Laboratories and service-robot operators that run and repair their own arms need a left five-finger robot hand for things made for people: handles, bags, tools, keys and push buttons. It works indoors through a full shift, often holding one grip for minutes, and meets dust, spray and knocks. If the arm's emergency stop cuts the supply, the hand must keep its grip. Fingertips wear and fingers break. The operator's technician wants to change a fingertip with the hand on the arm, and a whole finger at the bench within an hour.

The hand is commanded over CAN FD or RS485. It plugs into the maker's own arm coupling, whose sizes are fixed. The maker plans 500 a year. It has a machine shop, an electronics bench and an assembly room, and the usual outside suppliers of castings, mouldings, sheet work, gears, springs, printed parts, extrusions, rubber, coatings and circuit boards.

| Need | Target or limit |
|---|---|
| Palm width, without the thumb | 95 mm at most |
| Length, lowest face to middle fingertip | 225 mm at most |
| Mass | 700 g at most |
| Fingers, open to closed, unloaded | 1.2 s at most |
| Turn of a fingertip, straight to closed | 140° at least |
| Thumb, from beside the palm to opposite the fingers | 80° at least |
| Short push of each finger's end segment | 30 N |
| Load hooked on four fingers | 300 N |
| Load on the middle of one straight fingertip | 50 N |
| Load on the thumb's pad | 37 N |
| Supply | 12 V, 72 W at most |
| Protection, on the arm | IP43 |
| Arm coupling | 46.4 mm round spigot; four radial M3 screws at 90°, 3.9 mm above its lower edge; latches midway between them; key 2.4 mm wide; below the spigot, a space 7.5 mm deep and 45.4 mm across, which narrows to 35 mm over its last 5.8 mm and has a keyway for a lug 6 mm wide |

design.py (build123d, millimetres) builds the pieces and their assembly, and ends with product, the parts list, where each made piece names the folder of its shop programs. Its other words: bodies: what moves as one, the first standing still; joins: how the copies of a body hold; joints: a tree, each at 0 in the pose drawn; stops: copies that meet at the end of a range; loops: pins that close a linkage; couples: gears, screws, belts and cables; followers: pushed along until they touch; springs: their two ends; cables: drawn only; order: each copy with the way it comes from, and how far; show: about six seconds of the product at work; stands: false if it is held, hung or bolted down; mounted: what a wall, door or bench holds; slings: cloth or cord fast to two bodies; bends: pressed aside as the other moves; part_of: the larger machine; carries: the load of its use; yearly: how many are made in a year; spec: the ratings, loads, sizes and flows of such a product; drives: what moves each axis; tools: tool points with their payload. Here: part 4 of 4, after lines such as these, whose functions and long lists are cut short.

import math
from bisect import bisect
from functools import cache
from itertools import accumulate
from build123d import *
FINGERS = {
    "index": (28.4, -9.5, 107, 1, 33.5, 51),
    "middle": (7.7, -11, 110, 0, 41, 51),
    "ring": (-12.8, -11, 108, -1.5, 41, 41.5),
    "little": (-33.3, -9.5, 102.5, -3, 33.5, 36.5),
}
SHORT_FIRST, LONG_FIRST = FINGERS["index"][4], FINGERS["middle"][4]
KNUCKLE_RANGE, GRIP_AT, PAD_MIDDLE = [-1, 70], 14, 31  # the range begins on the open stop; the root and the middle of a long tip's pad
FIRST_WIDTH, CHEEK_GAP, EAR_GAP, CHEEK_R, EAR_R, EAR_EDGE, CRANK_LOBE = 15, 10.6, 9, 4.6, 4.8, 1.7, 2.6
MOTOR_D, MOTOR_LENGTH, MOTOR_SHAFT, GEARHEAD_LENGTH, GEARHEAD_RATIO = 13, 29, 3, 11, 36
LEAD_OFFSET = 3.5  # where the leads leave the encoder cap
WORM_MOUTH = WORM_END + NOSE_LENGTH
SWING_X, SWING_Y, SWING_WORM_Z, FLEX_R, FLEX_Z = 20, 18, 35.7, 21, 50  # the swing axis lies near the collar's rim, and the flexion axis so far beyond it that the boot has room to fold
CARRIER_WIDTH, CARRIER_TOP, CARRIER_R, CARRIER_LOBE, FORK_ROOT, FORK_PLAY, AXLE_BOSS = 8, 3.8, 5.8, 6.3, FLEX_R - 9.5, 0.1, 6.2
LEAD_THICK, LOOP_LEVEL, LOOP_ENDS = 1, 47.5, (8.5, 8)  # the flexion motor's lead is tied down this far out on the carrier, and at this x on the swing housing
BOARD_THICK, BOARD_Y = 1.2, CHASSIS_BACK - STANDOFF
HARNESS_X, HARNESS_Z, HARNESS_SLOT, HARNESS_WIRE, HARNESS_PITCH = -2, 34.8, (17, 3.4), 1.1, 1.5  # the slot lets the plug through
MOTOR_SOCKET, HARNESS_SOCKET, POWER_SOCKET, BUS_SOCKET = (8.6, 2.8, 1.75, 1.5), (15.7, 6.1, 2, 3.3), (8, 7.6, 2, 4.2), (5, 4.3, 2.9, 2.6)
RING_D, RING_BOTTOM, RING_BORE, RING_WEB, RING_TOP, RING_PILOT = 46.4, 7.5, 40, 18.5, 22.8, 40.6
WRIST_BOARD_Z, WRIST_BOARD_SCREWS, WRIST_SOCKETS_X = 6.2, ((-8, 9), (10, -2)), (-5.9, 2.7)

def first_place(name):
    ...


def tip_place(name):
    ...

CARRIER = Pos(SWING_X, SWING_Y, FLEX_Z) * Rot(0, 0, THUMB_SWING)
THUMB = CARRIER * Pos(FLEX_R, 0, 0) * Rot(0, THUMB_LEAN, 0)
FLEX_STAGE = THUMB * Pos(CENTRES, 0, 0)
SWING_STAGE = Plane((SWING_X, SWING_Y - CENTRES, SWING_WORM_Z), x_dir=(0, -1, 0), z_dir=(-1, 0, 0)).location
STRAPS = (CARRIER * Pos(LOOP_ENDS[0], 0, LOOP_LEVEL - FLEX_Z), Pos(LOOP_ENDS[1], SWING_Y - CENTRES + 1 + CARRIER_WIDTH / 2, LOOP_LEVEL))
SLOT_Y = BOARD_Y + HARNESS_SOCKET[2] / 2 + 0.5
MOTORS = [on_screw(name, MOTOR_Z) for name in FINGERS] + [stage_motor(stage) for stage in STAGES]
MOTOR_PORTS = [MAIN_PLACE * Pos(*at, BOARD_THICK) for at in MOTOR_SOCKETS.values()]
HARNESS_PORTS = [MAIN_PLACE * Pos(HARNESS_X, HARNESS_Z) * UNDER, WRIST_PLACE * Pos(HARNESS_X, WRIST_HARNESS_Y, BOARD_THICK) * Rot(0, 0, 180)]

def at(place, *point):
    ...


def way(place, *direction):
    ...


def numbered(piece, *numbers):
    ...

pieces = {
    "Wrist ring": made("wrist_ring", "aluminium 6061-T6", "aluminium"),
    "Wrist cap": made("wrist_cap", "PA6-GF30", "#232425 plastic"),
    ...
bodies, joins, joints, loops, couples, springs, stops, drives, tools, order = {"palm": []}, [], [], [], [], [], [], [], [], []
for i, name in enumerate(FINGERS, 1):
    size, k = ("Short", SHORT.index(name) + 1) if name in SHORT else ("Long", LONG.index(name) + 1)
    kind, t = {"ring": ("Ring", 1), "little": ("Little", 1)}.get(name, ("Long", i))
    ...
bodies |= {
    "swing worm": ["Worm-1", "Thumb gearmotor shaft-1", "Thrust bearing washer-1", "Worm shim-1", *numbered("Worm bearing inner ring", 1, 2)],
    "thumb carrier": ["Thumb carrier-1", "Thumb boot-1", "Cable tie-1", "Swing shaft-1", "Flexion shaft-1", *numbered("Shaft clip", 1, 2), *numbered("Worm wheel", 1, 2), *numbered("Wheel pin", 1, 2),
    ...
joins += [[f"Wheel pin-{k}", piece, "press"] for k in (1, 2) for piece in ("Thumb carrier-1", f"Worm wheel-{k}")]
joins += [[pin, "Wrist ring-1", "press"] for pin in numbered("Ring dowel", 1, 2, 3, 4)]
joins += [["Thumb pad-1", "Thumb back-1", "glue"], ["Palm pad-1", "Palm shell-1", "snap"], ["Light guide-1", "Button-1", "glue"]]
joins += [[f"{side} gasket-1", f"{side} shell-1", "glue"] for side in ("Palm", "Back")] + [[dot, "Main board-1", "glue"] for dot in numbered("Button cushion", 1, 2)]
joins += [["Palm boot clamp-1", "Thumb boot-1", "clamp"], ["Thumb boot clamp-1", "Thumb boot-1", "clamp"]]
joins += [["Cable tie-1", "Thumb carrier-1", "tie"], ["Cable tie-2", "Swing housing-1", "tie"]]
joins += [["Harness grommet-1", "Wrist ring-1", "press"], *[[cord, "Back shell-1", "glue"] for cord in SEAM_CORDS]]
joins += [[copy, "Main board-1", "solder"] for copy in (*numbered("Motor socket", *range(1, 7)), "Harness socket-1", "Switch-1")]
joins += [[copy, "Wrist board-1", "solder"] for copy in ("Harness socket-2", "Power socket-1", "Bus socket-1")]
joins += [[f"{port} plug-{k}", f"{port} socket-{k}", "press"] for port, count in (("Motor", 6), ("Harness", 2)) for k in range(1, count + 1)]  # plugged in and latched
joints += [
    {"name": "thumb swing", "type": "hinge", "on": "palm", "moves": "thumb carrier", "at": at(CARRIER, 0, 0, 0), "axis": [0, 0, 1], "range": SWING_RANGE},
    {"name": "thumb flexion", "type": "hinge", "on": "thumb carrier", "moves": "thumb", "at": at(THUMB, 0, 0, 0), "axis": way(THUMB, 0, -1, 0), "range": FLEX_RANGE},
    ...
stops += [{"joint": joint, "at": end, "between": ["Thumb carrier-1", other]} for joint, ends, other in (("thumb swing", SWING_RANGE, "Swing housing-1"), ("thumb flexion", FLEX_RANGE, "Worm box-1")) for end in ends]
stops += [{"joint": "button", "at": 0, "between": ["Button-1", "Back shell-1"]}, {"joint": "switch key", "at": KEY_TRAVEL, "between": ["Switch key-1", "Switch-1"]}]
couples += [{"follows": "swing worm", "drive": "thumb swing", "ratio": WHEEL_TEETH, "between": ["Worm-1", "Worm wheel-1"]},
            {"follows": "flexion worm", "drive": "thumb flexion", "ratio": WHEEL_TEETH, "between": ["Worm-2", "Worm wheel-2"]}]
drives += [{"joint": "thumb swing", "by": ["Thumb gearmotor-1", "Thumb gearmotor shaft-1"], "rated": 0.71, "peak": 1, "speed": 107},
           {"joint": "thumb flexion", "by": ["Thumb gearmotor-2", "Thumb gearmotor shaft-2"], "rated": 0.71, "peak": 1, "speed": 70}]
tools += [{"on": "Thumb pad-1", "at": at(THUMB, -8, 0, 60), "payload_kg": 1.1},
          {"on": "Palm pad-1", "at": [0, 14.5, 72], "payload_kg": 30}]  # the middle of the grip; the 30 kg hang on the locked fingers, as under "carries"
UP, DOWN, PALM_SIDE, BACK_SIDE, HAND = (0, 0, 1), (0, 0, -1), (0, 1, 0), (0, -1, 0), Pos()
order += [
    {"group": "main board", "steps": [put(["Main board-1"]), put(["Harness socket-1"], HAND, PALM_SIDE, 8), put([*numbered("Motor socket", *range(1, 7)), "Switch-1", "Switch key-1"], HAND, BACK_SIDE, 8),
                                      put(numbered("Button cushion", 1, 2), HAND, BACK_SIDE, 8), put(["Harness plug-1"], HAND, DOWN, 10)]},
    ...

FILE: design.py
# Supply: 12 V from the arm, 0.15 A idle and 6 A at peak, into the keyed power socket; on the wrist board a 6.3 A fuse, and a surge diode that blows it if the poles are swapped.
#   The arm's emergency stop cuts this rail; screws and worms then hold the grip, so there are no brakes. When it is back nothing moves until the bus or the button opens the hand, which homes it.
#   The hand has no fan and no stop button of its own.
# Rails on the main board: 12 V, 5.8 A, to six three-phase drivers; 3.3 V, 0.3 A, from a step-down converter to controller, transceivers and encoders.
# Harness, eight ways: three of 12 V and three of 0 V (AWG 24, 3 A each), and the pair of the CAN FD or RS485 bus from the bus socket.
#   On the main board a TVS array at the harness socket leads discharges on the pair to ground, ahead of both transceivers.
# Each of the six motors (1.5 A at peak; the controller holds their sum to 5.8 A) has a driver of its own, with a shunt and its amplifier, and an eight-way lead 1 thick: three phases, its encoder's three Hall tracks, 3.3 V and 0 V.
# The button's switch and its lamp are on the main board; the button opens the hand when the bus is silent.
# The flexion motor's lead crosses its joint on the flexion axis. It crosses the swing in a free loop 32 long between two cable ties, which stand 21 to 29 apart.
# The leads rise beside the main board's tab and are plugged in on its outer face. The harness lies in a loop in the wrist ring, which lets the cap come 25 off its seat.
def lead(d, finish, *points):
    """Points are (body, place, position, direction), position and direction as in the place."""
    return {"d": d, "finish": finish, "through": [[on, at(place, *position), way(place, *Vector(direction).normalized())] for on, place, position, direction in points]}


def into(port, size, offset=0):
    return "palm", port, (offset, -size[3] - 2, size[2] / 2), (0, 1, 0)


def in_palm(*points):
    return [("palm", HAND, position, direction) for position, direction in points]


def over_board(x, z, sideways=0):
    return (x, BOARD_Y - BOARD_THICK - MOTOR_SOCKET[2] / 2, z), (sideways, 0, 1)


RIBBON, REAR, CAP_END, ON_WEB = (LEAD_THICK, "dark grey plastic"), -MOTOR_LENGTH, WORM_MOUTH + MOTOR_LENGTH, -(CARRIER_WIDTH + LEAD_THICK) / 2
FINGER_LEADS = [((-2.7, -2.2), ((20, -11.5, 38.2), (-0.1, -1, 0)), over_board(20.3, 44)),
                ((0, -LEAD_OFFSET), ((14.6, -13, 37), (0.4, -1, 0)), over_board(16, 44.5, -0.2)),
                ((0, -LEAD_OFFSET), ((-15.6, -13.5, 37), (-0.3, -1, 0)), over_board(-16, 44, 0.1)),
                ((2.7, -2.2), ((-23.6, -7.2, 33.8), (1, -0.7, 0)), ((-20.5, -13, 36.9), (0, -1, 0.5)), over_board(-21.2, 44))]
cables = [lead(*RIBBON, ("palm", motor, (*start, REAR), DOWN), *in_palm(*points), into(port, MOTOR_SOCKET)) for motor, port, (start, *points) in zip(MOTORS, MOTOR_PORTS, FINGER_LEADS)]
cables += [
    lead(*RIBBON, ("palm", SWING_STAGE, (-LEAD_OFFSET, 0, CAP_END), UP),
         *in_palm(((-28.6, 10.4, 39.8), UP), ((-22, 5.6, 46.5), (0.5, -1, 0.1)), ((-18.8, -9, 42.6), (0.1, -1, -0.6)), ((-18.5, -16.3, 39.8), BACK_SIDE), over_board(-18.5, 44), over_board(-16.8, 54), over_board(-16.8, 63)),
         into(MOTOR_PORTS[4], MOTOR_SOCKET)),
    lead(*RIBBON, *[("thumb", FLEX_STAGE, *point) for point in (((2, -4.5, CAP_END), UP), ((-0.9, -5.9, CAP_END + 3.3), (-1, -0.45, 0)), ((-3.8, -7.1, CAP_END), DOWN), ((-2, -7.3, WORM_MOUTH - 3), DOWN))],
         ("thumb", THUMB, (5.6, -7.4, 4), (-1, -0.15, -1)), *[("thumb carrier", CARRIER, *point) for point in (((FLEX_R, -8.7, 0), (-1, 0, -0.2)), ((FLEX_R - 5, -7.6, -1.1), (-1, 0.4, -0.25)))],
         *[("thumb carrier", STRAPS[0], (x, ON_WEB, 0), (-1, 0, 0)) for x in (1, -1)],
         *in_palm(((26, 10.5, LOOP_LEVEL), (-0.2, -1, 0)), ((19, 4.6, LOOP_LEVEL), (-1, 0, 0))),
         *[("palm", STRAPS[1], (x, ON_WEB, 0), (-1, 0, 0)) for x in (1, -1)],
         *in_palm(((0.4, 5, 45.6), (-0.3, -1, -0.6)), ((4.5, -0.8, 42.8), (1, -0.4, -0.1)), ((14, -3, 42.6), (1, -0.5, 0)), ((18.2, -10, 42), (0, -1, -0.25)), ((18.2, -16.4, 39.8), BACK_SIDE),
                  over_board(18.2, 44), over_board(12.7, 54), over_board(12.7, 63)), into(MOTOR_PORTS[5], MOTOR_SOCKET)),
]
LOOP_Y, LOOP_R, LOOP_Z = 4, 3.3, WRIST_BOARD_Z + BOARD_THICK + HARNESS_SOCKET[2] / 2
for k, finish in enumerate(["red plastic"] * 3 + ["black plastic"] * 3 + ["yellow plastic", "white plastic"]):
    offset = (k - 3.5) * HARNESS_PITCH
    x, top = HARNESS_X + offset, LOOP_Z + 2 * LOOP_R - 0.1
    cables.append(lead(HARNESS_WIRE, finish, ("palm", HARNESS_PORTS[1], into(None, HARNESS_SOCKET, -offset)[2], BACK_SIDE),
                       *in_palm(((x, LOOP_Y, LOOP_Z), PALM_SIDE), ((x, LOOP_Y + LOOP_R, LOOP_Z + LOOP_R), UP), ((x, LOOP_Y, top), BACK_SIDE), ((offset, SLOT_Y + LOOP_R, top - 0.5), BACK_SIDE),
                                ((offset, SLOT_Y, RING_WEB - 0.8), UP), ((offset, SLOT_Y, RING_TOP + 0.8), UP)), into(HARNESS_PORTS[0], HARNESS_SOCKET, -offset)))

KNUCKLES = [f"{name} knuckle" for name in FINGERS]
product = {
    "name": "Five-finger robot hand, left",
    "yearly": 500,
    "pieces": pieces, "bodies": bodies, "joins": joins, "joints": joints, "loops": loops, "couples": couples, "springs": springs, "drives": drives, "cables": cables, "order": order,
    "stops": stops,
    "followers": [{"joint": "switch key", "between": ["Switch key-1", "Button-1"], "toward": -1}],
    "bends": [[dot, "Button-1"] for dot in numbered("Button cushion", 1, 2)],
    "slings": [["Thumb boot-1", "palm", "thumb"]],  # a bellows with a cuff clamped on each; the folds between them go round with the carrier
    "stands": False, "mounted": ["Wrist ring-1"], "part_of": "robot arm",
    "tools": tools,
    "carries": [{"on": numbered("Short first segment", 1, 2) + numbered("Long first segment", 1, 2), "newtons": 300, "way": UP}],  # 30 kg, hooked on the four fingers
    "show": [
        {"move": {"thumb swing": -34, "thumb flexion": -15}, "seconds": 0.5},
        {"move": dict.fromkeys(KNUCKLES, KNUCKLE_RANGE[1]), "seconds": 1},
        {"move": {"thumb swing": -22, "thumb flexion": 34}, "seconds": 0.7},
        {"move": {"index knuckle": 0, "middle knuckle": 0, "thumb swing": -22, "thumb flexion": -10}, "seconds": 1},
        {"move": {"ring knuckle": 0, "little knuckle": 0, "thumb swing": 42, "thumb flexion": 0}, "seconds": 1},
        {"move": {"index knuckle": 40, "middle knuckle": 10, "thumb swing": 20, "thumb flexion": 15}, "seconds": 0.8},
        {"light": True, "seconds": 0.4},
        {"move": {**dict.fromkeys(KNUCKLES, 0), "thumb swing": 0, "thumb flexion": 0}, "seconds": 0.8},
    ],
    "spec": {"size": [106, None, 200], "grams": 600, "volts": 12, "watts": 72, "ip": 43,  # IP43 holds on the arm, whose socket covers the wrist's port; the button and the ring have overlaps, not seals, and the boards are varnished
             "loads": [{"on": "Long tip pad-2", "newtons": 50, "way": BACK_SIDE, "at": at(tip_place("middle"), 0, 7.5, PAD_MIDDLE)},  # 5 kg on one straight finger
                       {"on": "Long first segment-1", "newtons": 75, "way": BACK_SIDE, "at": at(first_place("middle"), 0, EAR_R, LONG_FIRST / 2)},  # a hooked finger's share of 30 kg, across its first segment
                       {"on": "Thumb pad-1", "newtons": 37, "way": way(THUMB, 1, 0, 0), "at": at(THUMB, -8, 0, 60)}]},  # two fingertips against the thumb
}
